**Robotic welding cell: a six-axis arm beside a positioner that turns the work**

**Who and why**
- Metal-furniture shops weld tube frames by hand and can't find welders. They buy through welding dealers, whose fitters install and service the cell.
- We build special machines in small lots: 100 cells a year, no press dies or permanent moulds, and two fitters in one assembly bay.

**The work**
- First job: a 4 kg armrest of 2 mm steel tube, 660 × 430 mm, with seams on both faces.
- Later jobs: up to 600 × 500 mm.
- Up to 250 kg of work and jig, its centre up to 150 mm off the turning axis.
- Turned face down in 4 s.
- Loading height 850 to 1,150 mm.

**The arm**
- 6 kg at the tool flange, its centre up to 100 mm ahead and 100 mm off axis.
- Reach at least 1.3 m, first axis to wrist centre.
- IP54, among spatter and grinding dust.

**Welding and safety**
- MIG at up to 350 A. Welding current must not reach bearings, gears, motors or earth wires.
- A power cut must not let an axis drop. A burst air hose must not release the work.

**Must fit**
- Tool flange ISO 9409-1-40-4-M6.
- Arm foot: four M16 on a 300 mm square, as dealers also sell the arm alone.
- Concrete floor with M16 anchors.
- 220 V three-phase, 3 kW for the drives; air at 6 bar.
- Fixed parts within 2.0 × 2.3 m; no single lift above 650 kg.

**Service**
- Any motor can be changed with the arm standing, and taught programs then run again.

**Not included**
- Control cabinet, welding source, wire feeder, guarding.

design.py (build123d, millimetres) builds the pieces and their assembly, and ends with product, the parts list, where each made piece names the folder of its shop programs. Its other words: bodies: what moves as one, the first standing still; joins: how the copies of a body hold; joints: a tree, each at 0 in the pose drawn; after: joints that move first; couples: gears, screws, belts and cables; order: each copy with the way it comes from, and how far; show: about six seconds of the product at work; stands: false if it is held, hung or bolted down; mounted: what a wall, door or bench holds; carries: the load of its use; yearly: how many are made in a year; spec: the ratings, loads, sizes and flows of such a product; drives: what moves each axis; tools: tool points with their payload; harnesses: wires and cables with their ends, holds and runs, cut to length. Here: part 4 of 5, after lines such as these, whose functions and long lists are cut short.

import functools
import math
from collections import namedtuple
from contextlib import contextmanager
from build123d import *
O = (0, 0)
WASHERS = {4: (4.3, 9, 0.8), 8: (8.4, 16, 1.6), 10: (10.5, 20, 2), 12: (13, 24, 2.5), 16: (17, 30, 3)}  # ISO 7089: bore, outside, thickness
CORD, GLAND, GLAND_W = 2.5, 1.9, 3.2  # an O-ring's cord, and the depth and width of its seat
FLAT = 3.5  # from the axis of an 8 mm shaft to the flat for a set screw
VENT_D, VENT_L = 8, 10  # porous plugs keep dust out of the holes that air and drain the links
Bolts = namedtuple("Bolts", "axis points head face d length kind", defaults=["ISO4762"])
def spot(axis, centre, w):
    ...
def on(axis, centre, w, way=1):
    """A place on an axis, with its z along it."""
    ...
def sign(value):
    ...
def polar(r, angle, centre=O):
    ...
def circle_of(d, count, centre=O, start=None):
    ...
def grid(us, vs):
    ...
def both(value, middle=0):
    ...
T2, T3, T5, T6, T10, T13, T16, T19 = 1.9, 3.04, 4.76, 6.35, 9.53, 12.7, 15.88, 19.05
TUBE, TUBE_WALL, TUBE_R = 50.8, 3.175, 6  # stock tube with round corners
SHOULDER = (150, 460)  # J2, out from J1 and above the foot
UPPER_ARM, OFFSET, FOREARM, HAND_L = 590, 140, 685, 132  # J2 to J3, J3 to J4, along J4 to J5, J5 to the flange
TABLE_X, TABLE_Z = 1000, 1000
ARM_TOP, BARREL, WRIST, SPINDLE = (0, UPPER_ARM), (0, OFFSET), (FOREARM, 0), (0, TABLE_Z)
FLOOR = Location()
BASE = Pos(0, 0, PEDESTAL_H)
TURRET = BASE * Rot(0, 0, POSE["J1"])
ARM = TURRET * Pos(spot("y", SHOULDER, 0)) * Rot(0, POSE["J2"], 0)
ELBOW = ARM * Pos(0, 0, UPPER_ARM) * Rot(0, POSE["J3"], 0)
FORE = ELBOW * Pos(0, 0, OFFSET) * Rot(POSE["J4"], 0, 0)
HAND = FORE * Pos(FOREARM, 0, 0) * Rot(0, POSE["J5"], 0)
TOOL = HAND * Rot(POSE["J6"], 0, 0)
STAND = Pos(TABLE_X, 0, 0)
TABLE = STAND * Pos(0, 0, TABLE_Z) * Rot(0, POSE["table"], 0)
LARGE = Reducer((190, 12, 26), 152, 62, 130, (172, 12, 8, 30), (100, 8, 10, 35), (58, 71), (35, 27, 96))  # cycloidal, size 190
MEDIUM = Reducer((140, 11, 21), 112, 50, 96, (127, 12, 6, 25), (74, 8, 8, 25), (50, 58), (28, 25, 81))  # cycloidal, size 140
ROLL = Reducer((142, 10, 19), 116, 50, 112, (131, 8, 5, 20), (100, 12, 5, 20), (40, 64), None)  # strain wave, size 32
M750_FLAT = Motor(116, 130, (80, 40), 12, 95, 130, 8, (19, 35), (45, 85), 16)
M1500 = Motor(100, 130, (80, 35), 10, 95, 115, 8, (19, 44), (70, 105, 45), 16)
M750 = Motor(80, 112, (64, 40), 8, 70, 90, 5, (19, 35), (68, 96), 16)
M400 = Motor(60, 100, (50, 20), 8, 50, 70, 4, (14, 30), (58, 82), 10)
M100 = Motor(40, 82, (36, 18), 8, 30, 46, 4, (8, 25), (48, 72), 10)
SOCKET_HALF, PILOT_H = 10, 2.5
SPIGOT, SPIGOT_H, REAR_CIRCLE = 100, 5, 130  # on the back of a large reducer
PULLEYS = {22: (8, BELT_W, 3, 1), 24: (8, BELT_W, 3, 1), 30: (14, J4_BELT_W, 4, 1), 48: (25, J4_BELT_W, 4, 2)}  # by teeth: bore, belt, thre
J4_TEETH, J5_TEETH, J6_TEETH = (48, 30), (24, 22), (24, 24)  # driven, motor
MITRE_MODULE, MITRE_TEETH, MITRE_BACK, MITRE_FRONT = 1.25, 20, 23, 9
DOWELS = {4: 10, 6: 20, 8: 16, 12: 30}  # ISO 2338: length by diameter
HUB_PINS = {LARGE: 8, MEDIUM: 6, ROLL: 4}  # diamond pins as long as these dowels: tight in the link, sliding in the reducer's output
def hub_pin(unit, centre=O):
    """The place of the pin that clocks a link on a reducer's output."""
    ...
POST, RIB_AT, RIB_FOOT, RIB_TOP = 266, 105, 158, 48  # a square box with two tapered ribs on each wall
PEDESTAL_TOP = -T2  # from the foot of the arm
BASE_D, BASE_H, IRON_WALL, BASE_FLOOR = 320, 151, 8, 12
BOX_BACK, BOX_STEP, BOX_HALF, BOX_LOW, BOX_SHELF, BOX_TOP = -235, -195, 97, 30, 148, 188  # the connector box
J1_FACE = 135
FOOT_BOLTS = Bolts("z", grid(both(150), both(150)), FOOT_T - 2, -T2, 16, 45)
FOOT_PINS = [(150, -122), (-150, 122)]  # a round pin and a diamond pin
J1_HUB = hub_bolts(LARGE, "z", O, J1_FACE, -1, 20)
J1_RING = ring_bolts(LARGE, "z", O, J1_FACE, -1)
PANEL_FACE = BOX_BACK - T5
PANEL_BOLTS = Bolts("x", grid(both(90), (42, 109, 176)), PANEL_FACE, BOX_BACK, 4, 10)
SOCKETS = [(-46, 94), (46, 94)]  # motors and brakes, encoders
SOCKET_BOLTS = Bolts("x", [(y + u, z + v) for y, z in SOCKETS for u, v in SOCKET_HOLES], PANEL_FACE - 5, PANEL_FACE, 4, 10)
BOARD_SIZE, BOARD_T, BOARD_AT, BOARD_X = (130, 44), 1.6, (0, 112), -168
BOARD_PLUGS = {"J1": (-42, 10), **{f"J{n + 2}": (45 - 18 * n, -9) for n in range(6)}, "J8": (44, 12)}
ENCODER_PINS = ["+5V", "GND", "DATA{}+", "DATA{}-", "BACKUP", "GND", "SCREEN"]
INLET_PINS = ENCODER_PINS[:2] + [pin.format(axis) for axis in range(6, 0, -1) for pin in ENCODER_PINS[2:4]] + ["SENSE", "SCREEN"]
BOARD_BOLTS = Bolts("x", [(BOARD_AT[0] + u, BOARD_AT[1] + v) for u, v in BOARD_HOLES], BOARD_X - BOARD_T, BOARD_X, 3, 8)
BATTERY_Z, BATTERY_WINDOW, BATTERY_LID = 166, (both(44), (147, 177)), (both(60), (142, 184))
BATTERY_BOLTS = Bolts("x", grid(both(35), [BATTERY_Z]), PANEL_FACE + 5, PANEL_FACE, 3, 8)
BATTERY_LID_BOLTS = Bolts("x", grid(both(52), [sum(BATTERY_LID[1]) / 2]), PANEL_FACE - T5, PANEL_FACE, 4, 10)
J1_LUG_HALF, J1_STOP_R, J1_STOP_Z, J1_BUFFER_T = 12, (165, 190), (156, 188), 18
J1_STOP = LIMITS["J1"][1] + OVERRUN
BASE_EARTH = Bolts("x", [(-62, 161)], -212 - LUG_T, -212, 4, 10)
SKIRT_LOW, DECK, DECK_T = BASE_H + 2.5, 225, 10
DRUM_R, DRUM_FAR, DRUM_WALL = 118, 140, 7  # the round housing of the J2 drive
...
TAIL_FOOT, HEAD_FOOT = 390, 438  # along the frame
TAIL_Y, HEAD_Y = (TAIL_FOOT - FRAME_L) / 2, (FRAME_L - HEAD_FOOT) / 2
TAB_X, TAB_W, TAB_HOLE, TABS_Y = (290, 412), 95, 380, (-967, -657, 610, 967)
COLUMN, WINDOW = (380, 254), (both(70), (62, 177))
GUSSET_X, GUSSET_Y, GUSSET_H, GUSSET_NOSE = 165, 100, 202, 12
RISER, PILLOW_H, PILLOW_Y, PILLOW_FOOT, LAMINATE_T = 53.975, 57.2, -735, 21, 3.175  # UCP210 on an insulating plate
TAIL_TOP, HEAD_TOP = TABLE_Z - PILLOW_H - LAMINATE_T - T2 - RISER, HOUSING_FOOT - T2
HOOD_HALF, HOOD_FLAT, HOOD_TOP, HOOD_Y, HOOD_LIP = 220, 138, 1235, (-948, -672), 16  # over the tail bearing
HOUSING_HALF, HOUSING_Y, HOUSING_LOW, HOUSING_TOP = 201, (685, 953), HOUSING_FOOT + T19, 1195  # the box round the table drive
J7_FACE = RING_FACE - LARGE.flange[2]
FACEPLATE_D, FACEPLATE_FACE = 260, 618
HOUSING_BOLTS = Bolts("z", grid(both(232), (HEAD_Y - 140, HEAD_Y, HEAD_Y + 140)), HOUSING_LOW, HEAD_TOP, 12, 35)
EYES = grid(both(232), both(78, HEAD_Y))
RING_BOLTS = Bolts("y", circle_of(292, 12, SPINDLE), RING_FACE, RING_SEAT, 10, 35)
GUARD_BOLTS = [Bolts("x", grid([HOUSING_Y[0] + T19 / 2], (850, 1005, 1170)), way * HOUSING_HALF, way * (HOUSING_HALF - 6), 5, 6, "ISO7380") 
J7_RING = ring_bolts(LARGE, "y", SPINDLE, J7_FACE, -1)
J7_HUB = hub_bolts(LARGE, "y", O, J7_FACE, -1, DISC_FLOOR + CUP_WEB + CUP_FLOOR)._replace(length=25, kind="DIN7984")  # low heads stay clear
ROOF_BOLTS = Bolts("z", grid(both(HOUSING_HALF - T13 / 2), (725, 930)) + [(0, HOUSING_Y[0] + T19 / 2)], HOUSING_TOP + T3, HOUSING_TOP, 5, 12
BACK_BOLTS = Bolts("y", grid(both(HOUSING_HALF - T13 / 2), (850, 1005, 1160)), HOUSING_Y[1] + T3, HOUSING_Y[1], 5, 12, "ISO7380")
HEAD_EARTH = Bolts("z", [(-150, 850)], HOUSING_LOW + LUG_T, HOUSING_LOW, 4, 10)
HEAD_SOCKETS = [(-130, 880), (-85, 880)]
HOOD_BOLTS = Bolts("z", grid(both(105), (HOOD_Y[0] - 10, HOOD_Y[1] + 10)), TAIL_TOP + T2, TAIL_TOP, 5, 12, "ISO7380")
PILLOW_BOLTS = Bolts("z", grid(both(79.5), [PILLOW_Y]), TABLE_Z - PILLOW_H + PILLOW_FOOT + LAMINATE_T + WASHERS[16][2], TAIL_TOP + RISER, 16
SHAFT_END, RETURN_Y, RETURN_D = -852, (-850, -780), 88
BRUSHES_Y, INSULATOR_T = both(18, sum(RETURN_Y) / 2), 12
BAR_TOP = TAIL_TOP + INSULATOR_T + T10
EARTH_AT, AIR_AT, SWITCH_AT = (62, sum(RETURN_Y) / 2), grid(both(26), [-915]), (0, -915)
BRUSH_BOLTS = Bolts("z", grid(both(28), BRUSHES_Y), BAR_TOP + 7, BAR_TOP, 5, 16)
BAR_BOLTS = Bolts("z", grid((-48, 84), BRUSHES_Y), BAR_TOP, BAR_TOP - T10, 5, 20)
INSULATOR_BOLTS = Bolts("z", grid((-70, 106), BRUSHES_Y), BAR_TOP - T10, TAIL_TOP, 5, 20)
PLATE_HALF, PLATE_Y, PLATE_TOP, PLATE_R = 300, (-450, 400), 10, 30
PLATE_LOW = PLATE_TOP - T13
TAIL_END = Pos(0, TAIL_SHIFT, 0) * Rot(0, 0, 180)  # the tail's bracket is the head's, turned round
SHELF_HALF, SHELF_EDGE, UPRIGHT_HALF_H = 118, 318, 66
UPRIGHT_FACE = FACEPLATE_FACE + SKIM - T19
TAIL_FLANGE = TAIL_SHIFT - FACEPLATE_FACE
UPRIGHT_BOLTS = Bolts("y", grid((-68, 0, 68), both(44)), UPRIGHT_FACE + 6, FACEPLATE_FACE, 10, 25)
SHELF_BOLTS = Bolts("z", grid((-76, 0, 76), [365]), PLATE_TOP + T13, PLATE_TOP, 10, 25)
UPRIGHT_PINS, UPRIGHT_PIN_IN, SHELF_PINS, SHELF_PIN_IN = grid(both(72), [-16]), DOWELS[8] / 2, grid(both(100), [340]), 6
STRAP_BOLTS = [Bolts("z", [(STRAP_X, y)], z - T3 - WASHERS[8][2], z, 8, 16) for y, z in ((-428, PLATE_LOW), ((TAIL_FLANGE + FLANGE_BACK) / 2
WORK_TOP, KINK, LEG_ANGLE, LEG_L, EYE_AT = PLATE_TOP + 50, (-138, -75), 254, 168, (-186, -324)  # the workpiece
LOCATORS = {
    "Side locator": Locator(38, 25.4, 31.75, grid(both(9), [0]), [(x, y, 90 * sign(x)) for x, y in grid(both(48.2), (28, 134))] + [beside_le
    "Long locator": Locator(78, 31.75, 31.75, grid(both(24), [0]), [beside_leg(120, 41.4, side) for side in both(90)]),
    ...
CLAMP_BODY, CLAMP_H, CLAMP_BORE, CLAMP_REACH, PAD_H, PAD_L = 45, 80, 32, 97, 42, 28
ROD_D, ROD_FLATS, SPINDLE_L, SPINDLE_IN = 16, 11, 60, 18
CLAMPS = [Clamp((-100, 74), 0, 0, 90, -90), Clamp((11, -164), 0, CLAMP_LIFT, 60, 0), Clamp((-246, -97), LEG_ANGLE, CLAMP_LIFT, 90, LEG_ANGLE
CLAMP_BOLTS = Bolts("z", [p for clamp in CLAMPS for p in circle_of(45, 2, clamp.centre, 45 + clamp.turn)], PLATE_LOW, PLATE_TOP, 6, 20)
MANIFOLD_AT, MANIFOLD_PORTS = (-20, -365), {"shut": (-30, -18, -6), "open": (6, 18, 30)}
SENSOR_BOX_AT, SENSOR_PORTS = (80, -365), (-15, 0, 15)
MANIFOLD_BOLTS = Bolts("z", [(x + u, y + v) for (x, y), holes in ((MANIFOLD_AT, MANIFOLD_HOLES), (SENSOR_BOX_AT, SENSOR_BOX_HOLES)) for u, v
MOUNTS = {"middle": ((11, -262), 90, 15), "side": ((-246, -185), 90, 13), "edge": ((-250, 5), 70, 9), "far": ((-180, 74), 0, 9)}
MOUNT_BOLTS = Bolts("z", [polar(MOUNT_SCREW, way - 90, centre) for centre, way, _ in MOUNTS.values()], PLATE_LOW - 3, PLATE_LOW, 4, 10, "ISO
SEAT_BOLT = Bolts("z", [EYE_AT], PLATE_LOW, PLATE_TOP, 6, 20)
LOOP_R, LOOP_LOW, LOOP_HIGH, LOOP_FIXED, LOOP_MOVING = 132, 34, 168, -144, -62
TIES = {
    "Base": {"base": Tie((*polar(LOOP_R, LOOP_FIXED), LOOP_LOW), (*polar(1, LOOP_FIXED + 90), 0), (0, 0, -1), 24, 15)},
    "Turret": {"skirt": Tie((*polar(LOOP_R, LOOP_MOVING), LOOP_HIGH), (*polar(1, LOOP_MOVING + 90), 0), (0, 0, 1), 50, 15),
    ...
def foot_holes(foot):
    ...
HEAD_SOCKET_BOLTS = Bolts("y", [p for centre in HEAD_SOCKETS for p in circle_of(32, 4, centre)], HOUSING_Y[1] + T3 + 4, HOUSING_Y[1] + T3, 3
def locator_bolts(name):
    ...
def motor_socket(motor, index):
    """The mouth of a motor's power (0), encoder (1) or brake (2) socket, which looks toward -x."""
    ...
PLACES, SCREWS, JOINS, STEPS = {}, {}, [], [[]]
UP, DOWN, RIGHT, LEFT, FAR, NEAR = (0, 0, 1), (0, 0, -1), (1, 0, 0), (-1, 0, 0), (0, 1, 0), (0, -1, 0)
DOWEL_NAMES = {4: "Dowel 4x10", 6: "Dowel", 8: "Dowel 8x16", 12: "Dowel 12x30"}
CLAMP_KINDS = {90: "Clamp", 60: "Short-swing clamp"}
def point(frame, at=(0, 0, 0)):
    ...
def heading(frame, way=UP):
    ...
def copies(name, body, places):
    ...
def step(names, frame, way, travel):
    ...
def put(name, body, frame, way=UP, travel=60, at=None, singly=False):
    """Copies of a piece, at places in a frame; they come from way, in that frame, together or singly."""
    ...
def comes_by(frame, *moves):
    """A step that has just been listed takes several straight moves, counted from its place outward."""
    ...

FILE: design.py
@contextmanager
def group(name, frame=FLOOR, way=UP, travel=100):
    """What is built aside, and then put in as one."""
    STEPS.append([])
    yield
    steps = STEPS.pop()
    first = not STEPS[-1]
    STEPS[-1].append({"group": name, "steps": steps})
    if first:
        STEPS[-1].append({"put": ["@" + name]})
    else:
        step(["@" + name], frame, way, travel)


def fasten(body, frame, bolts, travel=None, singly=False):
    name = f"{ {'ISO4762': 'Cap', 'DIN7984': 'Low-head cap', 'ISO7380': 'Button', 'ISO4026': 'Set'}[bolts.kind]} screw M{bolts.d}x{bolts.length}"
    lock = "nylon locking patch" if (bolts.kind, bolts.d, bolts.length) == ("ISO4762", 3, 8) else "thread lock"  # thread lock would crack the battery's case
    SCREWS[name] = f"{bolts.kind} M{bolts.d}x{bolts.length} class {'45H' if bolts.kind == 'ISO4026' else '10.9'} with {lock}"
    way = sign(bolts.head - bolts.face)
    return put(name, body, frame, spot(bolts.axis, O, way), travel or bolts.length + 2, [on(bolts.axis, p, bolts.head, way) for p in bolts.points], singly)


def fasten_on_washers(body, frame, bolts, travel=None, singly=False):
    way = sign(bolts.head - bolts.face)
    put(f"Washer M{bolts.d}", body, frame, spot(bolts.axis, O, way), travel or 10, [on(bolts.axis, p, bolts.head, -way) for p in bolts.points], singly)
    fasten(body, frame, bolts, travel, singly)


def washered(bolts):
    """The same screws, raised by their washers."""
    return bolts._replace(head=bolts.head + sign(bolts.head - bolts.face) * WASHERS[bolts.d][2])


def dowels(d, body, frame, axis, points, face, way, into, proud=None):
    """They are pressed into a face that looks along way, and stand out by half, or by proud."""
    start = face + way * ((proud or DOWELS[d] / 2) - DOWELS[d])
    join("press", put(DOWEL_NAMES[d], body, frame, spot(axis, O, way), 20, [on(axis, p, start, way) for p in points]), into)


def press_hub_pin(unit, body, frame, axis, face, way, link, centre=O):
    """It is pressed into the link while that lies on the press's anvil, so that no force goes through the reducer's bearings."""
    d = HUB_PINS[unit]
    join("press", put(f"Hub pin {d}", body, frame * on(axis, *hub_pin(unit, centre), face - way * DOWELS[d] / 2, way), UP, 20), link)


def plug(body, frame, axis, points, face, way, d=6, length=6):
    """Set screws that close tapped holes, flush with a face that looks along way."""
    fasten(body, frame, Bolts(axis, points, face, face - way * length, d, length, "ISO4026"))


def vent(body, frame, points, face, way):
    """Porous plugs, flush with a face that looks along way in y."""
    put("Vent plug", body, frame, spot("y", O, way), VENT_L + 2, [on("y", p, face, way) for p in points])


def o_ring(bore_d, body, place, travel=20):
    """It is laid into its seat, whose floor is at place."""
    put(f"O-ring {bore_d:g}", body, place * Pos(0, 0, GLAND / 2), UP, travel)


def set_screw(body, frame, axis, centre, shaft_d, d, length):
    fasten(body, frame, Bolts(axis, [centre], shaft_d / 2 + length, shaft_d / 2, d, length, "ISO4026"), 20)


def join(how, names, *others):
    JOINS.extend([name, other, how] for name in names for other in others)


def reducer(name, fixed, moved, spun_by, way=UP, travel=80):
    """Each of the three is a body and its place."""
    parts = [copies(f"{name} reducer {part}", *where)[0] for part, where in (("case", fixed), ("output", moved), ("input", spun_by))]
    step(parts, fixed[1], way, travel)


def motor(name, body, rotor, place, rotor_place=None, way=DOWN, travel=60):
    step(copies(f"{name} motor", body, place) + copies(f"{name} rotor", rotor, rotor_place or place), place, way, travel)


def bearing(number, housing, shaft, place, way=UP, travel=40, outer_by=None):
    """housing and shaft are each a body and its copy. The inner ring is pressed on; the outer slides in its seat, or is held by outer_by."""
    outer, inner = copies(f"Bearing {number} outer ring", housing[0], place), copies(f"Bearing {number} inner ring", shaft[0], place)
    step(outer + inner, place, way, travel)
    join("press", inner, shaft[1])
    if outer_by:
        join(outer_by, outer, housing[1])


def belt_drive(name, body, place, *pulleys):
    """The belt won't pass over the flanges: it is laid round both pulleys, which then slide onto their shafts together while the motor is slack.
    A pulley is its teeth, body, place and the shaft's diameter under its set screws."""
    with group(name, place, UP, 30):
        step([copies(f"Pulley {teeth}", shaft, at)[0] for teeth, shaft, at, _ in pulleys], place, UP, 30)
        STEPS[-1].append({"put": copies(name, body, place), "in_place": "wound"})
    for teeth, shaft, at, shaft_d in pulleys:
        _, _, screw, count = PULLEYS[teeth]
        for k in range(count):
            set_screw(shaft, at * Rot(0, 0, 90 * k), "y", (0, 3), shaft_d, screw, screw + 1)


def keyed_pinion(name, body, rotor_place, size):
    place = rotor_place * Pos(0, 0, size.shaft[1])
    put(name, body, place, UP, 40)
    set_screw(body, place, "y", (0, 7 - PINION_L), PINION_BORE, 5, 6)


def large_gearing(name, body, drive):
    """Wheel, gear case and motor behind a large reducer."""
    put("Large wheel", f"{name} input", drive, DOWN, 220)
    fasten(f"{name} input", drive, LARGE_WHEEL_BOLTS)
    with group(f"{name} gear case", drive, DOWN, 220):
        case = put("Gear case", body, drive)
        join("press", put("Large shaft seal", body, drive * Pos(0, 0, CASE_ROOM - SEAL_W)), *case)
        put("Grease nipple", body, drive * on("z", CASE_NIPPLE, CASE_BACK, -1), UP, 20)
        plug(body, drive, "z", [CASE_OUTLET], CASE_BACK, -1)
        o_ring(SPIGOT, body, drive * on("z", O, -LARGE.length - GLAND))
        o_ring(M1500.pilot - 2 * CORD, body, drive * on("z", LARGE_MOTOR, CASE_BACK + PILOT_H + GLAND, -1))
    fasten(body, drive, CASE_BOLTS)
    place = drive * on("z", LARGE_MOTOR, CASE_BACK)
    with group(f"{name} motor", drive, DOWN, 220):
        motor("1500 W", body, f"{name} rotor", place)
        keyed_pinion("Large pinion", f"{name} rotor", place, M1500)
    fasten(body, drive, CASE_MOTOR_BOLTS)
    return place


def box(names, frame, places, floor):
    """Four walls, welded to a plate and to each other."""
    walls = [put(name, "frame", frame * place, RIGHT, 170)[0] for name, place in zip(names, places)]
    for one, beside in zip(walls, walls[1:] + walls[:1]):
        join("weld", [one], beside, floor)
    return walls


def ribs(name, frame, places, walls, *onto):
    """Two ribs to each wall."""
    for k, place in enumerate(places):
        join("weld", put(name, "frame", frame * place, RIGHT, 170), walls[k // 2], *onto)


def column(end, y, top, gusset_name):
    """A column with its plates and gussets: MAG fillet welds."""
    foot, upside_down = STAND * Pos(0, y, FOOT_TOP), Rot(180, 0, 0)
    sides = [Rot(0, 0, a) * Pos(COLUMN[0] / 2, v, 0) for a in (0, 180) for v in both(GUSSET_Y)]
    ends = [Rot(0, 0, a) * Pos(COLUMN[1] / 2, v, 0) for a in (90, 270) for v in both(GUSSET_X)]
    with group(f"{end.lower()} column"):
        plate = put(f"{end} foot plate", "frame", STAND * Pos(0, y, PAD_TOP))
        names = [f"{end} side wall", f"{end} wall", f"{end} side wall", "Head wall" if end == "Head" else "Tail window wall"]
        walls = box(names, foot, [Rot(0, 0, 90 * k) * Pos(COLUMN[k % 2] / 2, 0, 0) for k in range(4)], *plate)
        lid = put(f"{end} top plate", "frame", STAND)
        join("weld", walls, *lid)
        ribs("Side gusset", foot, sides, walls[::2], *plate)
        ribs(gusset_name, foot, ends, walls[1::2], *plate)
        ribs("Top gusset", STAND * Pos(0, y, top - T19), [p * upside_down for p in sides], walls[::2], *lid)
        if end == "Head":
            ribs("Narrow top gusset", STAND * Pos(0, y, top - T19), [p * upside_down for p in ends], walls[1::2], *lid)
        else:
            join("weld", put("Bearing riser", "frame", STAND), *lid)
    holes = [(u, y + v) for u, v in foot_holes(HEAD_FOOT if end == "Head" else TAIL_FOOT)]
    fasten_on_washers("frame", STAND, Bolts("z", holes, FOOT_TOP + WASHERS[12][2], PAD_TOP, 12, 35), 250, singly=True)


def table_bracket(name, frame, way):
    with group(name, frame, way, 60):
        upright = put("Bracket upright", "table", frame)
        shelf = put("Bracket shelf", "table", frame, NEAR)
        join("weld", shelf, *upright)
        for rib, z, turn in (("Upper bracket rib", PLATE_TOP + T13, 0), ("Lower bracket rib", PLATE_TOP, 180)):
            places = [Pos(x, UPRIGHT_FACE, z) * Rot(0, 0, -90) * Rot(turn, 0, 0) for x in both(SHELF_HALF - 16)]
            join("weld", put(rib, "table", frame, DOWN if turn else UP, 80, places), *upright, *shelf)
    fasten("table", frame, UPRIGHT_BOLTS, 330, singly=True)


# ---- positioner frame: MAG welded in a jig
CROSS_Y = [y + s * (foot - TUBE) / 2 for y, foot in ((TAIL_Y, TAIL_FOOT), (HEAD_Y, HEAD_FOOT)) for s in (-1, 1)]
RAILS_X = both((FRAME_W - TUBE) / 2)
with group("floor frame"):
    members = put("Cross member", "frame", STAND, at=[on("x", (y, TUBE_Z), TUBE - FRAME_W / 2) for y in CROSS_Y + [0]])
    for x, turn in zip(RAILS_X, (180, 0)):
        rail = put("Frame rail", "frame", STAND, (sign(x), 0, 0), 60, [on("y", (x, TUBE_Z), T3 - FRAME_L / 2)])
        join("weld", members, *rail)
        for way in (-1, 1):
            join("weld", put("Rail cap", "frame", STAND * on("y", (x, TUBE_Z), way * (FRAME_L / 2 - T3), way)), *rail)
        join("weld", put("Floor tab", "frame", STAND, DOWN, 30, [Pos(0, y, 0) * Rot(0, 0, turn) for y in TABS_Y]), *rail)
        for name, y in (("Tail pad", TAIL_Y), ("Head pad", HEAD_Y)):
            join("weld", put(name, "frame", STAND * Pos(0, y, TUBE_TOP) * Rot(0, 0, turn)), *rail)
    for member, y, way in zip(members, CROSS_Y, (1, -1, 1, -1)):
        join("weld", put("Cross pad", "frame", STAND * Pos(0, y + way * (PAD_W - TUBE) / 2, TUBE_TOP)), member)
column("Head", HEAD_Y, HEAD_TOP, "Head gusset")
column("Tail", TAIL_Y, TAIL_TOP, "Tail gusset")

# ---- headstock
J7_DRIVE = STAND * on("y", SPINDLE, J7_FACE, -1)
put("Levelling shim", "frame", STAND, UP, 10, [Pos(*p, HEAD_TOP) for p in HOUSING_BOLTS.points])  # they aim the spindle at the tail bearing
with group("head housing"):
    put("Housing base plate", "frame", STAND)
    join("weld", put("Housing front plate", "frame", STAND), "Housing base plate-1")
    join("weld", put("Housing side plate", "frame", STAND, FAR, 280, [Pos(), Pos(T13 - 2 * HOUSING_HALF, 0, 0)]), "Housing base plate-1", "Housing front plate-1")
fasten("frame", STAND, HOUSING_BOLTS)
put("Eye bolt", "frame", STAND, UP, 25, [Pos(*p, HOUSING_LOW) for p in EYES])
for bolts in GUARD_BOLTS:
    fasten("frame", STAND, bolts)
put("Reducer ring", "frame", STAND, NEAR)
fasten("frame", STAND, RING_BOLTS)
reducer("Large", ("frame", J7_DRIVE), ("table", TABLE * on("y", O, J7_FACE, -1)), ("table input", J7_DRIVE), travel=120)
fasten("frame", STAND, J7_RING, 60)
J7_MOTOR_AT = large_gearing("table", "frame", J7_DRIVE)
fasten("frame", STAND, HEAD_EARTH)
with group("back cover", STAND, FAR):
    put("Housing back cover", "frame", STAND)
    for name, p in zip(("Round socket", "Round encoder socket"), HEAD_SOCKETS):
        put(name, "frame", STAND * on("y", p, HOUSING_Y[1] + T3), UP, 30)
    fasten("frame", STAND, HEAD_SOCKET_BOLTS)
fasten("frame", STAND, BACK_BOLTS)
put("Housing lid", "frame", STAND)
fasten("frame", STAND, ROOF_BOLTS)
with group("faceplate", TABLE, NEAR, 60):
    put("Faceplate", "table", TABLE)
    join("press", put("Pin bush", "table", TABLE * Pos(spot("y", *hub_pin(LARGE), 0)), FAR, 20), "Faceplate-1")
    press_hub_pin(LARGE, "table", TABLE, "y", J7_FACE, 1, "Pin bush-1")
    dowels(8, "table", TABLE, "y", UPRIGHT_PINS, FACEPLATE_FACE, -1, "Faceplate-1")
    put("Faceplate insulator", "table", TABLE, FAR, 20)  # sanded matt, and laid in dry: its faces carry the torque by friction
put("Insulating cup", "table", TABLE, NEAR, 30, [Pos(spot("y", p, 0)) for p in J7_HUB.points])
fasten_on_washers("table", TABLE, washered(J7_HUB))  # tightened crosswise to 50 N m only, as they bear on laminate; the faceplate then shows 1 megohm or more to the housing at 500 V
table_bracket("head bracket", TABLE, NEAR)

# ---- tailstock
put("Air inlet", "frame", STAND, at=[Pos(*p, TAIL_TOP) for p in AIR_AT])
put("Switch inlet", "frame", STAND * Pos(*SWITCH_AT, TAIL_TOP))
put("Brush insulator", "frame", STAND)
fasten("frame", STAND, INSULATOR_BOLTS)
with group("brush gear"):
    put("Brush bar", "frame", STAND)
    put("Cable stud", "frame", STAND * Pos(*EARTH_AT, BAR_TOP - T10), DOWN, 20)
    put("Brush", "frame", STAND, at=[Pos(0, y, 0) for y in BRUSHES_Y])
    fasten("frame", STAND, BRUSH_BOLTS)
fasten("frame", STAND, BAR_BOLTS)
put("Bearing shim", "frame", STAND * Pos(0, 0, TAIL_TOP + RISER))
put("Bearing insulator", "frame", STAND * Pos(0, 0, TAIL_TOP + RISER + T2))
with group("tail spindle"):
    put("Tail shaft", "table", TABLE)
    join("weld", put("Tail flange", "table", TABLE, FAR), "Tail shaft-1")
    step(copies("Pillow block", "frame", STAND * Pos(0, PILLOW_Y, TABLE_Z)) + copies("Pillow block inner ring", "table", TABLE * Pos(0, PILLOW_Y, 0)), TABLE, NEAR, 170)
    set_screw("table", TABLE, "z", (0, PILLOW_Y + 26), 49.98, 6, 6)
    join("press", put("Return ring", "table", TABLE, NEAR, 100), "Tail shaft-1")
    dowels(8, "table", TABLE, "y", UPRIGHT_PINS, TAIL_FLANGE, 1, "Tail flange-1")
put("Insulating bush", "frame", STAND, UP, 25, [Pos(*p, TABLE_Z - PILLOW_H + PILLOW_FOOT) for p in PILLOW_BOLTS.points])
fasten_on_washers("frame", STAND, PILLOW_BOLTS)  # tightened to 60 N m only, as they bear on laminate; thread lock keeps them
table_bracket("tail bracket", TABLE * TAIL_END, NEAR)

# ---- fixture
CLAMP_TOP, CYLINDERS = WORK_TOP + PAD_H, []
with group("fixture", TABLE, DOWN, 200):
    put("Fixture plate", "table", TABLE)
    for name, size in LOCATORS.items():
        put(name, "table", TABLE, UP, 60, [Pos(x, y, PLATE_TOP) * Rot(0, 0, a) for x, y, a in size.places])
        fasten("table", TABLE, locator_bolts(name), 70)
    put("Eye seat", "table", TABLE * Pos(*EYE_AT, PLATE_TOP))
    fasten("table", TABLE, SEAT_BOLT)
    put("Air manifold", "table", TABLE * Pos(*MANIFOLD_AT, PLATE_LOW), DOWN)
    put("Sensor box", "table", TABLE * Pos(*SENSOR_BOX_AT, PLATE_LOW), DOWN)
    fasten("table", TABLE, MANIFOLD_BOLTS)
    put("Tie mount", "table", TABLE, DOWN, 20, [Pos(*centre, PLATE_LOW) * Rot(0, 0, way + 180) for centre, way, _ in MOUNTS.values()])
    fasten("table", TABLE, MOUNT_BOLTS)
    for n, clamp in enumerate(CLAMPS, 1):
        place, kind = TABLE * Pos(*clamp.centre, PLATE_TOP) * Rot(0, 0, clamp.turn), CLAMP_KINDS[clamp.swing]
        lifted = place * Pos(0, 0, clamp.lift)
        CYLINDERS.append(copies(f"{kind} cylinder", "table", place) + copies(f"{kind} piston", f"piston {n}", lifted) + copies(f"{kind} rod", f"clamp {n}", lifted * Rot(0, 0, 0 if clamp.lift else clamp.swing)))
        step(CYLINDERS[-1], TABLE, UP, 60)
    fasten("table", TABLE, CLAMP_BOLTS)
    for frame in (TABLE, TABLE * TAIL_END):
        dowels(8, "table", frame, "z", SHELF_PINS, PLATE_TOP, 1, "Fixture plate-1", SHELF_PIN_IN)
fasten("table", TABLE, SHELF_BOLTS)
fasten("table", TABLE * TAIL_END, SHELF_BOLTS)
put("Weld strap", "table", TABLE)  # on bare faces, with contact grease
comes_by(TABLE, (0, 0, -28), (0, 30, 0), (0, 0, -80), (450, 0, 0))
for bolts in STRAP_BOLTS:
    fasten_on_washers("table", TABLE, bolts)
join("rests", put("Workpiece", "table", TABLE, UP, 150), "Fixture plate-1")  # the clamps then hold it down
for n, clamp in enumerate(CLAMPS, 1):
    place = TABLE * Pos(*clamp.centre, CLAMP_TOP + clamp.lift) * Rot(0, 0, clamp.angle)
    tip, low = place * Pos(CLAMP_REACH, 0, 0), PAD_L - PAD_H - SPINDLE_IN
    with group(f"clamp arm {n}", TABLE, UP, 25):
        put("Clamp pad", f"clamp {n}", tip)
        fasten(f"clamp {n}", tip, Bolts("z", [O], low + SPINDLE_L, low, 8, SPINDLE_L, "ISO4026"))
        put("Nut M8", f"clamp {n}", tip * Rot(180, 0, 0), DOWN)
        put("Clamp arm", f"clamp {n}", place)
        put("Nut M8", f"clamp {n}", tip * Pos(0, 0, T13))
    fasten_on_washers(f"clamp {n}", place, Bolts("z", [O], T13 + WASHERS[8][2], 0, 8, 25))
with group("hood", travel=380):  # TIG welded at the corners, and ground
    put("Hood shell", "frame", STAND)
    join("weld", put("Hood back", "frame", STAND * Pos(0, HOOD_Y[0], 0), NEAR) + put("Hood front", "frame", STAND * Pos(0, HOOD_Y[1], 0) * Rot(0, 0, 180), NEAR), "Hood shell-1")
fasten("frame", STAND, HOOD_BOLTS)

# ---- pedestal: MAG fillet welds
with group("pedestal"):
    plates = put("Pedestal floor plate", "frame", FLOOR)
    post = box(["Pedestal wall"] * 4, FLOOR, [Rot(0, 0, a) * Pos(POST / 2, T6 / 2, T19) for a in (0, 90, 180, 270)], *plates)
    plates = plates + put("Pedestal top plate", "frame", BASE)
    join("weld", post, plates[1])
    ribs("Pedestal rib", FLOOR, [Rot(0, 0, a) * Pos(POST / 2, v, T19) for a in (0, 90, 180, 270) for v in both(RIB_AT)], post, *plates)

# ---- base and turret
J1_DRIVE = on("z", O, J1_FACE, -1)
J1_MOTOR_AT = TURRET * on("z", O, J1_MOTOR_Z, -1) * Rot(0, 0, -90)
BOARD = BASE * Plane(spot("x", BOARD_AT, BOARD_X), NEAR, LEFT).location

put("Levelling shim", "frame", BASE, UP, 10, [Pos(*p, FOOT_BOLTS.face) for p in FOOT_BOLTS.points])
dowels(12, "frame", BASE, "z", FOOT_PINS[:1], PEDESTAL_TOP, 1, "Pedestal top plate-1")
join("press", put("Diamond pin", "frame", BASE * Plane((*FOOT_PINS[1], PEDESTAL_TOP - DOWELS[12] / 2), (*FOOT_PINS[1], 0), UP).location, UP, 20), "Pedestal top plate-1")
with group("base", travel=60):
    put("Base", "frame", BASE)
    press_hub_pin(LARGE, "frame", BASE, "z", J1_FACE, 1, "Base-1")
    for way in (1, -1):
        place = BASE * Rot(0, 0, way * J1_STOP) * on("y", (sum(J1_STOP_R) / 2, BOX_SHELF + 18), way * (J1_LUG_HALF + J1_BUFFER_T), -way)
        join("glue", put("Large stop buffer", "frame", place, UP, 30), "Base-1")
    join("glue", put("Dust wiper", "frame", BASE * Pos(0, 0, BASE_H)), "Base-1")
    put("Encoder board", "frame", BOARD, UP, 90)
    fasten("frame", BASE, BOARD_BOLTS)
    BASE_OPEN, = fasten("frame", BASE, BASE_EARTH)  # the harness's loop is now laid in the open base, and tied to the turret while that hangs over it
    with group("turret"):
        put("Turret", "turret", TURRET)
        plug("turret", TURRET, "z", DECK_HOLES, DECK, 1, 8, DECK_T)
        vent("turret", TURRET, DRAIN, DRUM_NEAR + 2, -1)
        vent("turret", TURRET, DRAIN, DRUM_FAR - 1, 1)
        fasten("turret", TURRET, SIDE_PAD_BOLTS)
        with group("J1 drive", TURRET, DOWN, 300):
            reducer("J1", ("turret", TURRET * J1_DRIVE), ("frame", BASE * J1_DRIVE), ("J1 rotor", TURRET * J1_DRIVE * Rot(0, 0, -90)))
            o_ring(SPIGOT, "turret", TURRET * on("z", O, J1_BACK), 50)
            put("Motor adapter", "turret", TURRET)
            fasten("turret", TURRET, ADAPTER_BOLTS, 60)
            plug("turret", TURRET, "y", [J1_NIPPLE], LARGE.body / 2 - 1, 1)
            o_ring(M750_FLAT.pilot - 2 * CORD, "turret", TURRET * on("z", O, J1_MOTOR_Z - PILOT_H - GLAND))
            # On the bench a straight driver reaches the motor's screws. To change it on the standing arm they are undone with an angled key,
            # and it is lifted by J1_LIFT, drawn 30 back from under the drum, and lifted out.
            motor("J1", "turret", "J1 rotor", J1_MOTOR_AT)
            fasten("turret", TURRET, J1_MOTOR_BOLTS, 170)
        fasten("turret", TURRET, J1_RING)
    fasten("frame", BASE, J1_HUB)
fasten("frame", BASE, FOOT_BOLTS, singly=True)
put("Grease nipple", "turret", TURRET * on("x", J1_NIPPLE, 1 - LARGE.body / 2, -1), UP, 20)

# ---- shoulder and upper arm
J2_DRIVE = TURRET * on("y", SHOULDER, J2_FACE, -1)
reducer("Large", ("turret", J2_DRIVE), ("upper arm", ARM * on("y", O, J2_FACE, -1)), ("J2 input", J2_DRIVE), travel=120)
fasten("turret", TURRET, J2_RING)
for n, turn in enumerate(J2_BLOCKS, 1):
    place = TURRET * Pos(spot("y", SHOULDER, 0)) * Rot(0, turn, 0)
    with group(f"J2 stop {n}", TURRET, NEAR, 20):
        block = put("Stop block", "turret", place)
        face = place * Rot(0, -sign(turn) * (BLOCK_ANGLE + PAD_ANGLE), 0) * Plane((sign(turn) * PAD_T, DRUM_NEAR - BLOCK_T + STOP_PAD_W / 2, sum(BLOCK_R) / 2 - 1), UP, (-sign(turn), 0, 0)).location
        join("glue", put("Stop pad", "turret", face, UP, 10), *block)
fasten("turret", TURRET, J2_STOPS)
J2_MOTOR_AT = large_gearing("J2", "turret", J2_DRIVE)
with group("upper arm", ARM, NEAR, 120):
    put("Upper arm", "upper arm", ARM)
    vent("upper arm", ARM, ARM_BOSSES[::2], ARM_DRAIN, 1)
    press_hub_pin(LARGE, "upper arm", ARM, "y", J2_FACE, 1, "Upper arm-1")
    press_hub_pin(MEDIUM, "upper arm", ARM, "y", J3_FACE, 1, "Upper arm-1", ARM_TOP)
fasten_on_washers("upper arm", ARM, washered(J2_HUB))
plug("upper arm", ARM, "y", ARM_BOSSES, ARM_OUT - 2, -1)
fasten("upper arm", ARM, ARM_EARTH)

# ---- elbow
J3_DRIVE, J4_DRIVE = ELBOW * on("y", O, J3_FACE, -1), ELBOW * on("x", BARREL, J4_FACE)
J3_WHEEL = J3_DRIVE * Rot(0, 0, 165)
J3_MOTOR_AT = ELBOW * on("y", J3_MOTOR, J3_MOTOR_Y, -1) * Rot(0, 0, 180)
J4_MOTOR_AT = ELBOW * on("x", J4_MOTOR, 0, -1) * Rot(0, 0, 90)
J4_ROTOR_AT = J4_MOTOR_AT * Rot(0, 0, -15)
with group("elbow", ELBOW, FAR, 60):
    put("Elbow housing", "elbow", ELBOW)
    join("press", put("Elbow shaft seal", "elbow", ELBOW * on("y", O, J3_ROOM + SEAL_W, -1), UP, 130), "Elbow housing-1")
    o_ring(MEDIUM.body - 2 * CORD, "elbow", ELBOW * on("y", O, J3_BACK + GLAND, -1), 130)
    o_ring(M750.pilot - 2 * CORD, "elbow", ELBOW * on("y", J3_MOTOR, J3_MOTOR_Y - PILOT_H - GLAND), 130)
    plug("elbow", ELBOW, "y", [J3_OUTLET], WEB_FAR, 1)
    with group("J3 gearing", ELBOW, NEAR, 130):
        reducer("J3", ("elbow", J3_DRIVE), ("upper arm", ARM * on("y", ARM_TOP, J3_FACE, -1)), ("J3 input", J3_WHEEL))
        put("Elbow wheel", "J3 input", J3_WHEEL, DOWN)
        fasten("J3 input", J3_WHEEL, MEDIUM_WHEEL_BOLTS)
    fasten("elbow", ELBOW, J3_RING)
    with group("J3 motor", ELBOW, FAR, 160):
        motor("J3", "elbow", "J3 rotor", J3_MOTOR_AT, J3_MOTOR_AT * Rot(0, 0, -15))
        keyed_pinion("Elbow pinion", "J3 rotor", J3_MOTOR_AT * Rot(0, 0, -15), M750)
    fasten("elbow", ELBOW, J3_MOTOR_BOLTS)
    put("Grease nipple", "elbow", ELBOW * on("y", J3_NIPPLE, WEB_FAR), UP, 20)
    put("Stop buffer", "elbow", ELBOW * on("y", J3_STOP, J3_STOP_SEAT, -1), UP, 45)
    fasten("elbow", ELBOW, BULGE_BOLTS)
    with group("J4 gearing", ELBOW, RIGHT, 300):
        reducer("J4", ("elbow", J4_DRIVE), ("forearm", FORE * on("x", O, J4_FACE)), ("J4 input", J4_DRIVE))
        with group("J4 shaft", ELBOW, LEFT, 60):
            put("Roll drive shaft", "J4 input", ELBOW)
            bearing("6805", ("elbow", "Roll motor plate-1"), ("J4 input", "Roll drive shaft-1"), ELBOW * on("x", BARREL, -7), DOWN)
        for turn in (0, 90):
            set_screw("J4 input", J4_DRIVE * Rot(0, 0, turn), "y", (0, 7 - ROLL.input[1]), 2 * ROLL_FLAT, 5, 6)
        join("glue", put("Cable pipe", "forearm", FORE, RIGHT, 300), "J4 reducer output-1")  # retaining compound
    fasten("elbow", ELBOW, J4_RING)
    with group("J4 motor", ELBOW, LEFT, 220):
        put("Roll motor plate", "elbow", ELBOW)
        motor("J4", "elbow", "J4 rotor", J4_MOTOR_AT, J4_ROTOR_AT)
        fasten_on_washers("elbow", ELBOW, J4_MOTOR_BOLTS._replace(points=J4_MOTOR_BOLTS.points[::3]))
    fasten("elbow", ELBOW, J4_PLATE_BOLTS)
    place = ELBOW * on("x", BARREL, J4_BELT_X, -1)
    belt_drive("J4 belt", "elbow", place, (J4_TEETH[0], "J4 input", place * Rot(0, 0, 90), 2 * ROLL_FLAT), (J4_TEETH[1], "J4 rotor", J4_ROTOR_AT * Pos(0, 0, -J4_BELT_X), M400.shaft[0]))
    join("glue", put("Edge bush", "forearm", FORE * on("x", O, PIPE_END, -1), UP, 60), "Cable pipe-1")
    fasten_on_washers("elbow", ELBOW, J4_MOTOR_BOLTS._replace(points=J4_MOTOR_BOLTS.points[1:3]))  # with the belt taut, all four are tightened
    put("Steady post", "elbow", ELBOW, LEFT, 60, [on("x", p, STEADY_BOLTS.face, -1) for p in STEADY_BOLTS.points])
    put("Pipe steady", "elbow", ELBOW, LEFT)
    fasten("elbow", ELBOW, STEADY_BOLTS)
fasten_on_washers("upper arm", ARM, washered(J3_HUB))

# ---- wrist and forearm: the mitre gears are packed with grease for life
J5_DRIVE, J6_DRIVE = FORE * on("y", WRIST, HAND_HALF_W, -1), HAND * on("x", O, J6_FACE)
J5_MOTOR_AT, J6_MOTOR_AT = FORE * on("y", J5_MOTOR, CHEEK_OUT), FORE * on("y", J6_MOTOR, -CHEEK_OUT, -1)
CROSS = HAND * Rot(0, -6.5 * 360 / MITRE_TEETH, 0)  # a tooth of one mitre gear stands in a gap of the other
with group("forearm", FORE, RIGHT, 30):
    put("Wrist body", "forearm", FORE)
    with group("forearm tube", FORE, LEFT, 60):
        put("Forearm tube", "forearm", FORE)
        press_hub_pin(ROLL, "forearm", FORE, "x", J4_FACE, -1, "Forearm tube-1")
    fasten("forearm", FORE, NECK_BOLTS)
    put("Tilt housing", "wrist", HAND, RIGHT, 130)
    reducer("J5", ("forearm", J5_DRIVE), ("wrist", HAND * on("y", O, HAND_HALF_W, -1)), ("J5 input", J5_DRIVE * Rot(0, 0, 90)), DOWN)
    fasten("forearm", FORE, J5_RING)
    fasten("wrist", HAND, J5_HUB)
    with group("J6 gearing", HAND, RIGHT):
        reducer("J6", ("wrist", J6_DRIVE), ("flange", TOOL * on("x", O, J6_FACE)), ("J6 input", J6_DRIVE))
        with group("J6 shaft", HAND, LEFT, 60):
            put("Flange drive shaft", "J6 input", HAND)
            bearing("6201", ("wrist", "Tilt housing-1"), ("J6 input", "Flange drive shaft-1"), HAND * on("x", O, 38, -1), outer_by="glue")  # it slides in with retaining compound
        set_screw("J6 input", HAND, "z", (HAND_FRONT - 10, 0), 2 * FLAT, 3, 4)
        put("Mitre gear", "J6 input", HAND * on("x", O, 0), DOWN, 30)
        set_screw("J6 input", PLACES["Mitre gear"][-1], "y", (0, MITRE_BACK - 3.5), 2 * FLAT, 3, 4)
    fasten("wrist", HAND, J6_RING)
    with group("pivot", FORE, NEAR):
        put("Pivot sleeve", "forearm", FORE)
        bearing("6005", ("wrist", "Tilt housing-1"), ("forearm", "Pivot sleeve-1"), FORE * on("y", WRIST, -HAND_HALF_W), outer_by="glue")
        bearing("688", ("forearm", "Pivot sleeve-1"), ("cross shaft", "Cross shaft-1"), FORE * on("y", WRIST, SLEEVE_END - 5), outer_by="press")
        put("Cross shaft", "cross shaft", CROSS, NEAR, 80)
        bearing("688", ("forearm", "Pivot sleeve-1"), ("cross shaft", "Cross shaft-1"), FORE * on("y", WRIST, SLEEVE_BOLTS.head + 5, -1), outer_by="press")
        put("Spacer ring", "cross shaft", CROSS * on("y", O, SLEEVE_END), UP, 30)
        put("Mitre gear", "cross shaft", CROSS * on("y", O, 0, -1), DOWN, 30)
        set_screw("cross shaft", PLACES["Mitre gear"][-1], "y", (0, MITRE_BACK - 3.5), 2 * FLAT, 3, 4)
    fasten("forearm", FORE, SLEEVE_BOLTS)
    with group("tool flange", TOOL, RIGHT, 60):
        put("Tool flange", "flange", TOOL)
        dowels(6, "flange", TOOL, "x", [TOOL_DOWEL], HAND_L, 1, "Tool flange-1")
    fasten("flange", TOOL, J6_HUB, 30)
fasten("forearm", FORE, J4_HUB, 70, singly=True)

# ---- the wrist harness is laid; the wrist motors are plugged to it as they go in
put("Spacer ring", "cross shaft", CROSS * on("y", O, SLEEVE_BOLTS.head, -1), UP, 30)
for name, place, bolts, small, driven, way in (("J5", J5_MOTOR_AT, SLIDE_BOLTS[0], J5_TEETH[1], "J5 input", 1), ("J6", J6_MOTOR_AT, SLIDE_BOLTS[1], J6_TEETH[1], "cross shaft", -1)):
    with group(f"{name} motor", place, UP, 120):
        put("Wrist motor plate", "forearm", place)
        motor("Wrist", "forearm", f"{name} rotor", place)
        fasten("forearm", place, SLIDE_MOTOR_BOLTS)
    fasten_on_washers("forearm", FORE, bolts)
    pivot = FORE * on("y", WRIST, way * BELT_Y, way)
    belt_drive(f"{name} belt", "forearm", pivot * Rot(0, 0, 180), (small, f"{name} rotor", place * Pos(0, 0, BELT_Y - CHEEK_OUT), 2 * FLAT), (J5_TEETH[0], driven, pivot * Rot(0, 0, 90), 2 * FLAT))

# ---- covers: they are bedded in liquid sealant, which isn't drawn
join("glue", put("Cable grommet", "turret", TURRET, FAR, 14), "Turret-1")
with group("connector plate", BASE, LEFT):
    put("Connector plate", "frame", BASE)
    for name, place in zip(("Heavy-duty", "Encoder"), (BASE * on("x", p, PANEL_FACE, -1) for p in SOCKETS)):
        step(copies(f"{name} socket", "frame", place) + copies(f"{name} plug", "frame", place), place, UP, 30)
    fasten("frame", BASE, SOCKET_BOLTS)
fasten("frame", BASE, PANEL_BOLTS)
with group("battery lid"):
    put("Battery lid", "frame", BASE)
    put("Battery", "frame", BASE * on("x", (0, BATTERY_Z), PANEL_FACE))
    fasten("frame", BASE, BATTERY_BOLTS)
comes_by(BASE, (-20, 0, 0), (0, 0, 100))
fasten("frame", BASE, BATTERY_LID_BOLTS)
for name, body, frame, way, bolts in (
        ("Side cover", "turret", TURRET, NEAR, SIDE_BOLTS), ("Shoulder cover", "turret", TURRET, FAR, SHOULDER_BOLTS),
        ("Hub guide", "upper arm", ARM, NEAR, GUIDE_BOLTS), ("Elbow cap", "upper arm", ARM, NEAR, CAP_BOLTS), ("Arm cover", "upper arm", ARM, FAR, HATCH_BOLTS),
        ("Cable duct", "elbow", ELBOW, FAR, DUCT_BOLTS), ("Rear cover", "elbow", ELBOW, LEFT, REAR_BOLTS),
        ("Service lid", "elbow", ELBOW, NEAR, LID_BOLTS), ("Service lid", "elbow", ELBOW * FAR_LID, NEAR, LID_BOLTS),
        ("Wrist cover", "forearm", FORE, FAR, COVER_BOLTS[0]), ("Wrist cover", "forearm", FORE * Rot(180, 0, 0), FAR, COVER_BOLTS[0])):
    put(name, body, frame, way, 130)
    fasten(body, frame, bolts, 45)
for n, frame in enumerate((ELBOW, ELBOW * FAR_LID), 1):
    join("snap", put("Blanking plug", "elbow", frame * on("y", LID_PLUG, LID_FACE - T3, -1), UP, 20), f"Service lid-{n}")

# ---- torch
with group("torch", TOOL, RIGHT, 14):
    put("Torch bracket", "flange", TOOL)
    with group("torch body", TOOL, RIGHT, 90):
        put("Torch", "flange", TOOL)
        dowels(4, "flange", TOOL, "x", TORCH_PINS, BRACKET_X[1], -1, "Torch-1")
    fasten("flange", TOOL, TORCH_BOLTS, 35)
fasten("flange", TOOL, TOOL_BOLTS, 30)


# ================================================================ wiring
# The cabinet with the seven servo drives, the 24 V and 5 V supplies and the two-channel stop circuit stands apart; a stop cuts the drives and drops the brakes.
#   rail                    source                    feeds                          through
#   220 V 3-phase, 7.5 A    J2 and table drives       1500 W motors, 18 A at peak    AWG14, 40 A and 30 A contacts, Mega-Fit plugs
#   220 V 3-phase, 4 A      J1 and J3 drives          750 W motors, 9.6 A at peak    AWG20, 10 A contacts
#   220 V 3-phase, 2.6 A    J4 drive                  400 W motor, 4.1 A at peak     AWG22
#   220 V 3-phase, 1.1 A    J5 and J6 drives          100 W motors, 2.6 A at peak    AWG24
#   24 V, 0.4 A each        each drive's brake output spring-applied brakes          AWG24; AWG22 to J1's sealed plug
#   5 V, 0.1 A each         the drives' encoder ports encoders, with an RS-485 pair  screened cable, its drain on pin 7 of each plug; the encoder board earths the arm's six
#   3.6 V, 0.3 mA           battery in the base       the encoders' turn counters    the same cables; the controller reads the cell on SENSE; the table's battery is in the cabinet
#   24 V, 0.03 A            the cabinet's I/O         three clamp switches           sensor box, one cable through the tail shaft, an input each
#   protective earth        the cabinet's earth bar   motors, base, upper arm, head  a core to each motor and to the upper arm; 1.5 mm2 from the leading contacts to base and head
#   weld return, 350 A      the fixture plate         the welding source             copper strap, tail shaft in its insulated bearing, ring, brushes, insulated bar, 70 mm2 lead; the faceplate is insulated from its reducer
#   air, 6 bar              the cabinet's 5/2 valve   three swing clamps             two 4 mm hoses through the tail shaft
# Each clamp has a pilot-operated check valve in its own port: it stays shut if a hose bursts, and opens only on air in the other hose.
# The table turns only while all three switches report their clamps on the work.
# Where the harness twists along J2, J3 and J4 its wires lie loose and greased, so that each twists by itself over the whole free length.
POWER = {"J1": (20, 4), "J2": (14, 7.5), "J3": (20, 4), "J4": (22, 2.6), "J5": (24, 1.1), "J6": (24, 1.1), "table": (14, 7.5)}  # AWG, amps
CORE_COLOURS = ["red", "black", "blue", "violet", "orange", "brown", "grey"]
ARM_AXES = list(POWER)[:6]
AIR_HOSE = {"kind": "blue spatter-proof PU air hose", "d": 4}
LABEL = "a numbered sleeve on each lead"


def via(frame, *points):
    return [point(frame, p) for p in points]


def end(copy, by, frame, at, out, row=None, **more):
    return {"on": copy, "by": by, "at": point(frame, at), "out": heading(frame, out), **({"row": heading(frame, row)} if row else {}), **more}


def breakout(frame, at, along):
    return {"at": point(frame, at), "along": heading(frame, Vector(along).normalized())}


def motor_ends(axis, copy, size, frame, plugs):
    return {f"{axis} {kind}": end(copy, plug, frame, motor_socket(size, index), LEFT, UP, keyed=LABEL) for index, (kind, plug) in enumerate(zip(("power", "encoder", "brake"), plugs))}


def insert_end(copy, frame, axis, centre, face, way, contacts, **more):
    """Wires that are crimped into the back of a panel socket's insert."""
    pins = {str(n): point(frame, spot(axis, (centre[0] + u, centre[1] + v), face)) for n, (u, v) in enumerate(contacts, 1)}
    return end(copy, "ferrule", frame, spot(axis, centre, face), spot(axis, O, way), pins=pins, **more)


def power_wires(axis, source, first, target=None, onward=0):
    """From pins after first to the motor, or to pins after onward of an inline plug."""
    gauge, amps = POWER[axis]
    cores = [(f"{axis} {phase}", gauge, colour, amps) for phase, colour in zip("UVW", ("brown", "black", "grey"))] + [("PE", gauge, "green-yellow", 0)]
    cores += [(f"{axis} brake{pole}", 22 if axis == "J1" else 24, colour, 0.4) for pole, colour in (("+", "red"), ("-", "blue"))]
    pins = [f"{axis} brake.{n - 4}" if n > 4 and axis in ("J2", "table") else f"{target or axis + ' power'}.{onward + n}" for n in range(1, 7)]
    return [[net, f"{source}.{first + n}", pin, f"AWG{size} {colour} PTFE flex 600 V", load] for n, (pin, (net, size, colour, load)) in enumerate(zip(pins, cores), 1)]


def encoder_cable(axis, source, number, target=None):
    cores = [[net.format(number), str(n), str(n), colour, 0.1 if n < 3 else 0.02] for n, (net, colour) in enumerate(zip(ENCODER_PINS, CORE_COLOURS), 1)]
    return {"kind": "6x0.08 screened twisted-pair robot cable", "d": 3.4, "from": source, "to": target or f"{axis} encoder", "cores": cores}


def sleeved(*way):
    return {"via": list(way), "cover": "braid"}


def spindle_line(name, start, finish, length, offset, cable):
    """It runs through the tail shaft, and twists there as the table turns."""
    way = via(STAND, (4 * offset[0], -905, 975)) + via(TABLE, *[spot("y", offset, y) for y in (SHAFT_END, TAIL_FLANGE + T19)])
    return {"name": name, "after": "@fixture", "ends": {"in": start, "out": finish}, "runs": [["in", length, *way, "out"]], "cables": [{**cable, "from": "in", "to": "out"}]}


def spatter_sleeved(*way):
    return {"via": list(way), "cover": "sleeve"}  # silicone on glass braid


def ties(*names):
    return {name: {"tie": f"{link}-1", "after": after, **breakout(frame, tie.at, tie.along)} for link, (frame, after) in LINKS.items() for name, tie in TIES[link].items() if name in names}


def wrist_plugs(out, mates):
    """The inline pairs in the elbow, at which the wrist's harness parts from the arm's."""
    return {name: end("Elbow housing-1", by, ELBOW, at, out, FAR, mates=f"{mates}.{name}", keyed=LABEL, after="@forearm") for name, (by, at) in INLINE.items()}


def earth_lead(name, after, inlet, copy, frame, screw, out, length, way):
    stud = end(copy, f"ring M{screw.d}", frame, spot(screw.axis, screw.points[0], screw.face), out, spot(screw.axis, O, sign(screw.head - screw.face)))
    return {"name": name, "after": after, "ends": {"inlet": inlet, "stud": stud}, "runs": [["inlet", length, *via(frame, *way), "stud"]], "wires": [["PE", "inlet.1", "stud.1", "1.5 mm2 green-yellow flex"]]}


def drop(name, copy, by, centre, top, x, length, cable):
    """It hangs down the tail column, and goes on outside through the window."""
    return {"name": name, "after": "@brush gear", "runs": [["top", length, *via(STAND, (x, centre[1], 300)), "window"]], "cables": [{**cable, "from": "top", "to": "window"}],
            "ends": {"top": end(copy, by, STAND, (*centre, top), DOWN), "window": {"by": "open", "at": point(STAND, (x, TAIL_Y - COLUMN[1] / 2, FOOT_TOP + WINDOW[1][0] + 14)), "out": heading(STAND, FAR)}}}


LARGE_PLUGS, MEDIUM_PLUGS, SMALL_PLUGS = ("Mega-Fit 2x2", "DF11 8", "Micro-Fit 2"), ("Mini-Fit 2x3", "DF11 8"), ("Micro-Fit 2x3", "DF11 8")
LINKS = {"Base": (BASE, BASE_OPEN), "Turret": (TURRET, "@turret"), "Upper arm": (ARM, "@upper arm"), "Elbow housing": (ELBOW, "@forearm"), "Wrist body": (FORE, "@forearm")}
CONTACTS = [(4.5 * column - 11.25, 6 * row - 10) for row in range(6) for column in range(6)]
POWER_CONTACTS = CONTACTS[:6] + grid((-10.5, -3.5, 3.5, 10.5), [-20]) + CONTACTS[6:33]  # J2 has the four large ones
EARTH_CONTACT, CODED = (0, 28), "coding pins, and inserts of opposite gender"

INSERT_BACK, ROUND_BACK = BOX_BACK + 2, HOUSING_Y[1] + T3 - 10
INLINE = {"wrist power": ("Micro-Fit 2x6", (50, 0, 203.5)), "J5 signal": ("DF11 8", (50, -19, 201)), "J6 signal": ("DF11 8", (50, 19, 201))}  # under the barrel's roof
WRIST_AXES = ARM_AXES[4:]
SWITCH_LEAD, SWITCH_CABLE = {"kind": "3x0.14 PUR sensor cable", "d": 3, "amps": 0.01}, {"kind": "5x0.25 PUR robot cable", "d": 4.5, "amps": 0.03}
LOOP = [(a, LOOP_LOW) for a in (-100, -50, 0, 50)] + [(70, 52), (78, 100), (70, 147), (50, LOOP_HIGH), (-5, LOOP_HIGH)]  # it rolls round the base as J1 turns
TABLE_MOTOR_ENDS = motor_ends("table", "1500 W motor-1", M1500, J7_MOTOR_AT, LARGE_PLUGS)
HARNESSES = [
    {"name": "Arm", "after": BASE_OPEN,
     "ends": {"inlet": insert_end("Heavy-duty socket-1", BASE, "x", SOCKETS[0], INSERT_BACK, 1, POWER_CONTACTS, keyed=CODED),
              **{f"{axis} board": {"board": "Encoder board-1", "ref": f"J{n + 2}", "keyed": LABEL} for n, axis in enumerate(ARM_AXES)},
              **motor_ends("J1", "J1 motor-1", M750_FLAT, J1_MOTOR_AT, ("M12 power 6", "M12 8")),
              **motor_ends("J2", "1500 W motor-2", M1500, J2_MOTOR_AT, LARGE_PLUGS),
              **motor_ends("J3", "J3 motor-1", M750, J3_MOTOR_AT, MEDIUM_PLUGS),
              **motor_ends("J4", "J4 motor-1", M400, J4_MOTOR_AT, SMALL_PLUGS),
              "arm earth": end("Upper arm-1", "ring M4", ARM, spot("y", ARM_EARTH.points[0], ARM_EARTH.face), DOWN, FAR, after="@forearm"),
              **wrist_plugs(RIGHT, "Wrist")},
     "holds": {**ties("base", "skirt", "side", "trunk", "drum", "arm low", "arm high", "duct"),
               "box": breakout(BASE, (-165, -8, 56), (1, -0.4, 0)),
               "J1 branch": breakout(TURRET, (-42, -135, 245), (0.3, 0, 1)),
               **{f"{kind} grommet": {"by": "Cable grommet-1", "after": "Cable grommet-1", **breakout(TURRET, spot("y", at, SIDE_BACK + GROMMET_T / 2), FAR)} for kind, (at, _) in J1_LEADS.items()},
               "J4 branch": breakout(ELBOW, (30, 54, 112), UP)},
     "runs": [["inlet", 120, *via(BASE, (-205, -60, 70)), "box"],
              *[[f"{axis} board", length, *via(BOARD, (0.8 * BOARD_PLUGS[f"J{n + 2}"][0], -34, 36)), "box"] for n, (axis, length) in enumerate(zip(ARM_AXES, (105, 90, 95, 95, 105, 115)))],
              sleeved("box", 100, *via(BASE, (-128, -45, 44)), "base",
                      970, *via(BASE, *[(*polar(LOOP_R + 4, a), z) for a, z in LOOP]), "skirt",
                      160, *via(TURRET, (20, -131, 170), (-25, -133, 190)), "J1 branch", 80, "side",
                      275, *via(TURRET, (70, -132, 272), (95, -95, 264), (99, -15, 262), (96, 40, 270)), "trunk", 165, *via(TURRET, (86, 92, 370)), "drum"),
              ["drum", 690, *via(TURRET, (72, 100, 500), (110, 112, 512), (143, 100, 485), (150, 60, 462)),
               *via(ARM, (0, 10, 0), (0, -105, 0), (0, -137, 10), (0, -147, 45), (0, -155, 120), (0, -178, 220)), "arm low"],
              sleeved("arm low", 85, "arm high"), ["arm low", 65, "arm earth"],
              ["arm high", 540, *via(ARM, (0, -172, 455), (0, -126, 501), (0, -94, 533), (0, -92, 565), (0, -76, 586)), *via(ELBOW, (0, -50, 0), (0, 20, 0), (0, 95, 0), (14, 130, 28)), "duct"],
              sleeved("duct", 85, *via(ELBOW, (30, 65, 70)), "J4 branch"),
              sleeved("J1 branch", 75, *via(TURRET, (-55, -135, 280)), "power grommet", 55, "J1 power"),
              ["J1 branch", 117, *via(TURRET, (-52, -144, 305)), "encoder grommet", 61, "J1 encoder"],
              ["trunk", 70, *via(TURRET, (100, 88, 328)), "J2 power"], ["trunk", 95, *via(TURRET, (98, 105, 328)), "J2 encoder"], ["trunk", 75, *via(TURRET, (105, 70, 328)), "J2 brake"],
              sleeved("duct", 105, *via(ELBOW, (12, 70, 60), (-8, 90, 64)), "J3 power"), ["duct", 175, *via(ELBOW, (12, 66, 52), (-5, 90, 52), (-8, 116, 66)), "J3 encoder"],
              ["J4 branch", 150, *via(ELBOW, (38, 58, 166), (50, 98, 180)), "J4 power"], ["J4 branch", 160, *via(ELBOW, (46, 57, 162), (68, 98, 182)), "J4 encoder"],
              *[["J4 branch", length, *via(ELBOW, (55, 48, 160), (92, at[1] / 2 + 22, 186)), name] for (name, (_, at)), length in zip(INLINE.items(), (165, 180, 160))]],
     "wires": [*[wire for n, axis in enumerate(ARM_AXES[:4]) for wire in power_wires(axis, "inlet", 6 * n)],
               *[wire for n, axis in enumerate(WRIST_AXES) for wire in power_wires(axis, "inlet", 24 + 6 * n, "wrist power", 6 * n)],
               ["PE", "inlet.37", "arm earth.1", "AWG20 green-yellow PTFE flex 600 V", 0]],
     "cables": [encoder_cable(axis, f"{axis} board", n, f"{axis} signal" if axis in WRIST_AXES else None) for n, axis in enumerate(ARM_AXES, 1)]},
    {"name": "Wrist", "after": "@forearm",
     "ends": {**wrist_plugs(LEFT, "Arm"), **motor_ends("J5", "Wrist motor-1", M100, J5_MOTOR_AT, SMALL_PLUGS), **motor_ends("J6", "Wrist motor-2", M100, J6_MOTOR_AT, SMALL_PLUGS)},
     "holds": ties("barrel", "neck"),
     "runs": [*[[name, length, "barrel"] for name, length in zip(INLINE, (100, 115, 90))],
              ["barrel", 632, *via(ELBOW, (-60, 52, 172), (-90, 28, 157), (-67, 3, 142)), *via(FORE, (PIPE_END, 0, 0), (J4_FACE, 0, 0)), "neck"],
              *[["neck", length, *via(FORE, (476, y, 28)), f"J5 {kind}"] for kind, length, y in (("power", 138, 28), ("encoder", 130, -5))],
              ["neck", 93, *via(FORE, (462, -8, 10), (462, -26, -8)), "J6 power"], ["neck", 82, *via(FORE, (450, 8, -20)), "J6 encoder"]],
     "wires": [wire for n, axis in enumerate(WRIST_AXES) for wire in power_wires(axis, "wrist power", 6 * n)],
     "cables": [encoder_cable(axis, f"{axis} signal", n) for n, axis in enumerate(WRIST_AXES, 5)]},
    {"name": "Encoder inlet", "after": "@forearm",
     "ends": {"inlet": insert_end("Encoder socket-1", BASE, "x", SOCKETS[1], INSERT_BACK, 1, CONTACTS[-len(INLET_PINS):], keyed=CODED), "board": {"board": "Encoder board-1", "ref": "J1"}},
     "runs": [["inlet", 105, *via(BASE, (-205, 72, 118)), "board"]],
     "wires": [[net, f"inlet.{n}", f"board.{n}", f"AWG24 {colour} PTFE", amps] for net, colour, amps in (("+5V", "red", 0.6), ("GND", "black", 0.6), ("SENSE", "orange", 0.01), ("SCREEN", "grey", 0)) for n in [INLET_PINS.index(net) + 1]],
     "cables": [{"kind": "2x0.14 twisted pair", "d": 2, "from": "inlet", "to": "board", "cores": [[INLET_PINS[n - 1], str(n), str(n), colour, 0.02] for n, colour in enumerate(CORE_COLOURS[2:4], first)]} for first in range(3, 15, 2)]},
    {"name": "Battery lead", "after": "@forearm",
     "ends": {"cell": end("Battery-1", "JST XH 2", BASE, (PANEL_FACE + 14, 0, BATTERY_Z - 9), DOWN, FAR), "board": {"board": "Encoder board-1", "ref": "J8"}},
     "runs": [{"via": ["cell", 135, *via(BASE, (-218, -15, 128), (-208, -68, 128)), "board"], "cover": "twisted"}],
     "wires": [["CELL", "cell.1", "board.1", "AWG24 red PTFE", 0.01], ["GND", "cell.2", "board.2", "AWG24 black PTFE", 0.01]]},
    {"name": "Table power", "after": "@back cover",
     "ends": {"inlet": insert_end("Round socket-1", STAND, "y", HEAD_SOCKETS[0], ROUND_BACK, -1, circle_of(13, 6), keyed="size M23"), **{name: TABLE_MOTOR_ENDS[name] for name in ("table power", "table brake")}},
     "runs": [sleeved("inlet", 190, "table power"), sleeved("inlet", 215, "table brake")], "wires": power_wires("table", "inlet", 0)},
    {"name": "Table encoder", "after": "@back cover",
     "ends": {"inlet": insert_end("Round encoder socket-1", STAND, "y", HEAD_SOCKETS[1], ROUND_BACK, -1, circle_of(9, 7), keyed="size M17"), "table encoder": TABLE_MOTOR_ENDS["table encoder"]},
     "runs": [sleeved("inlet", 130, "table encoder")], "cables": [encoder_cable("table", "inlet", 7)]},
    earth_lead("Base earth", "@forearm", insert_end("Heavy-duty socket-1", BASE, "x", SOCKETS[0], INSERT_BACK, 1, [EARTH_CONTACT]), "Base-1", BASE, BASE_EARTH, FAR, 115, [(-210, -50, 132), (-208, -25, 148)]),
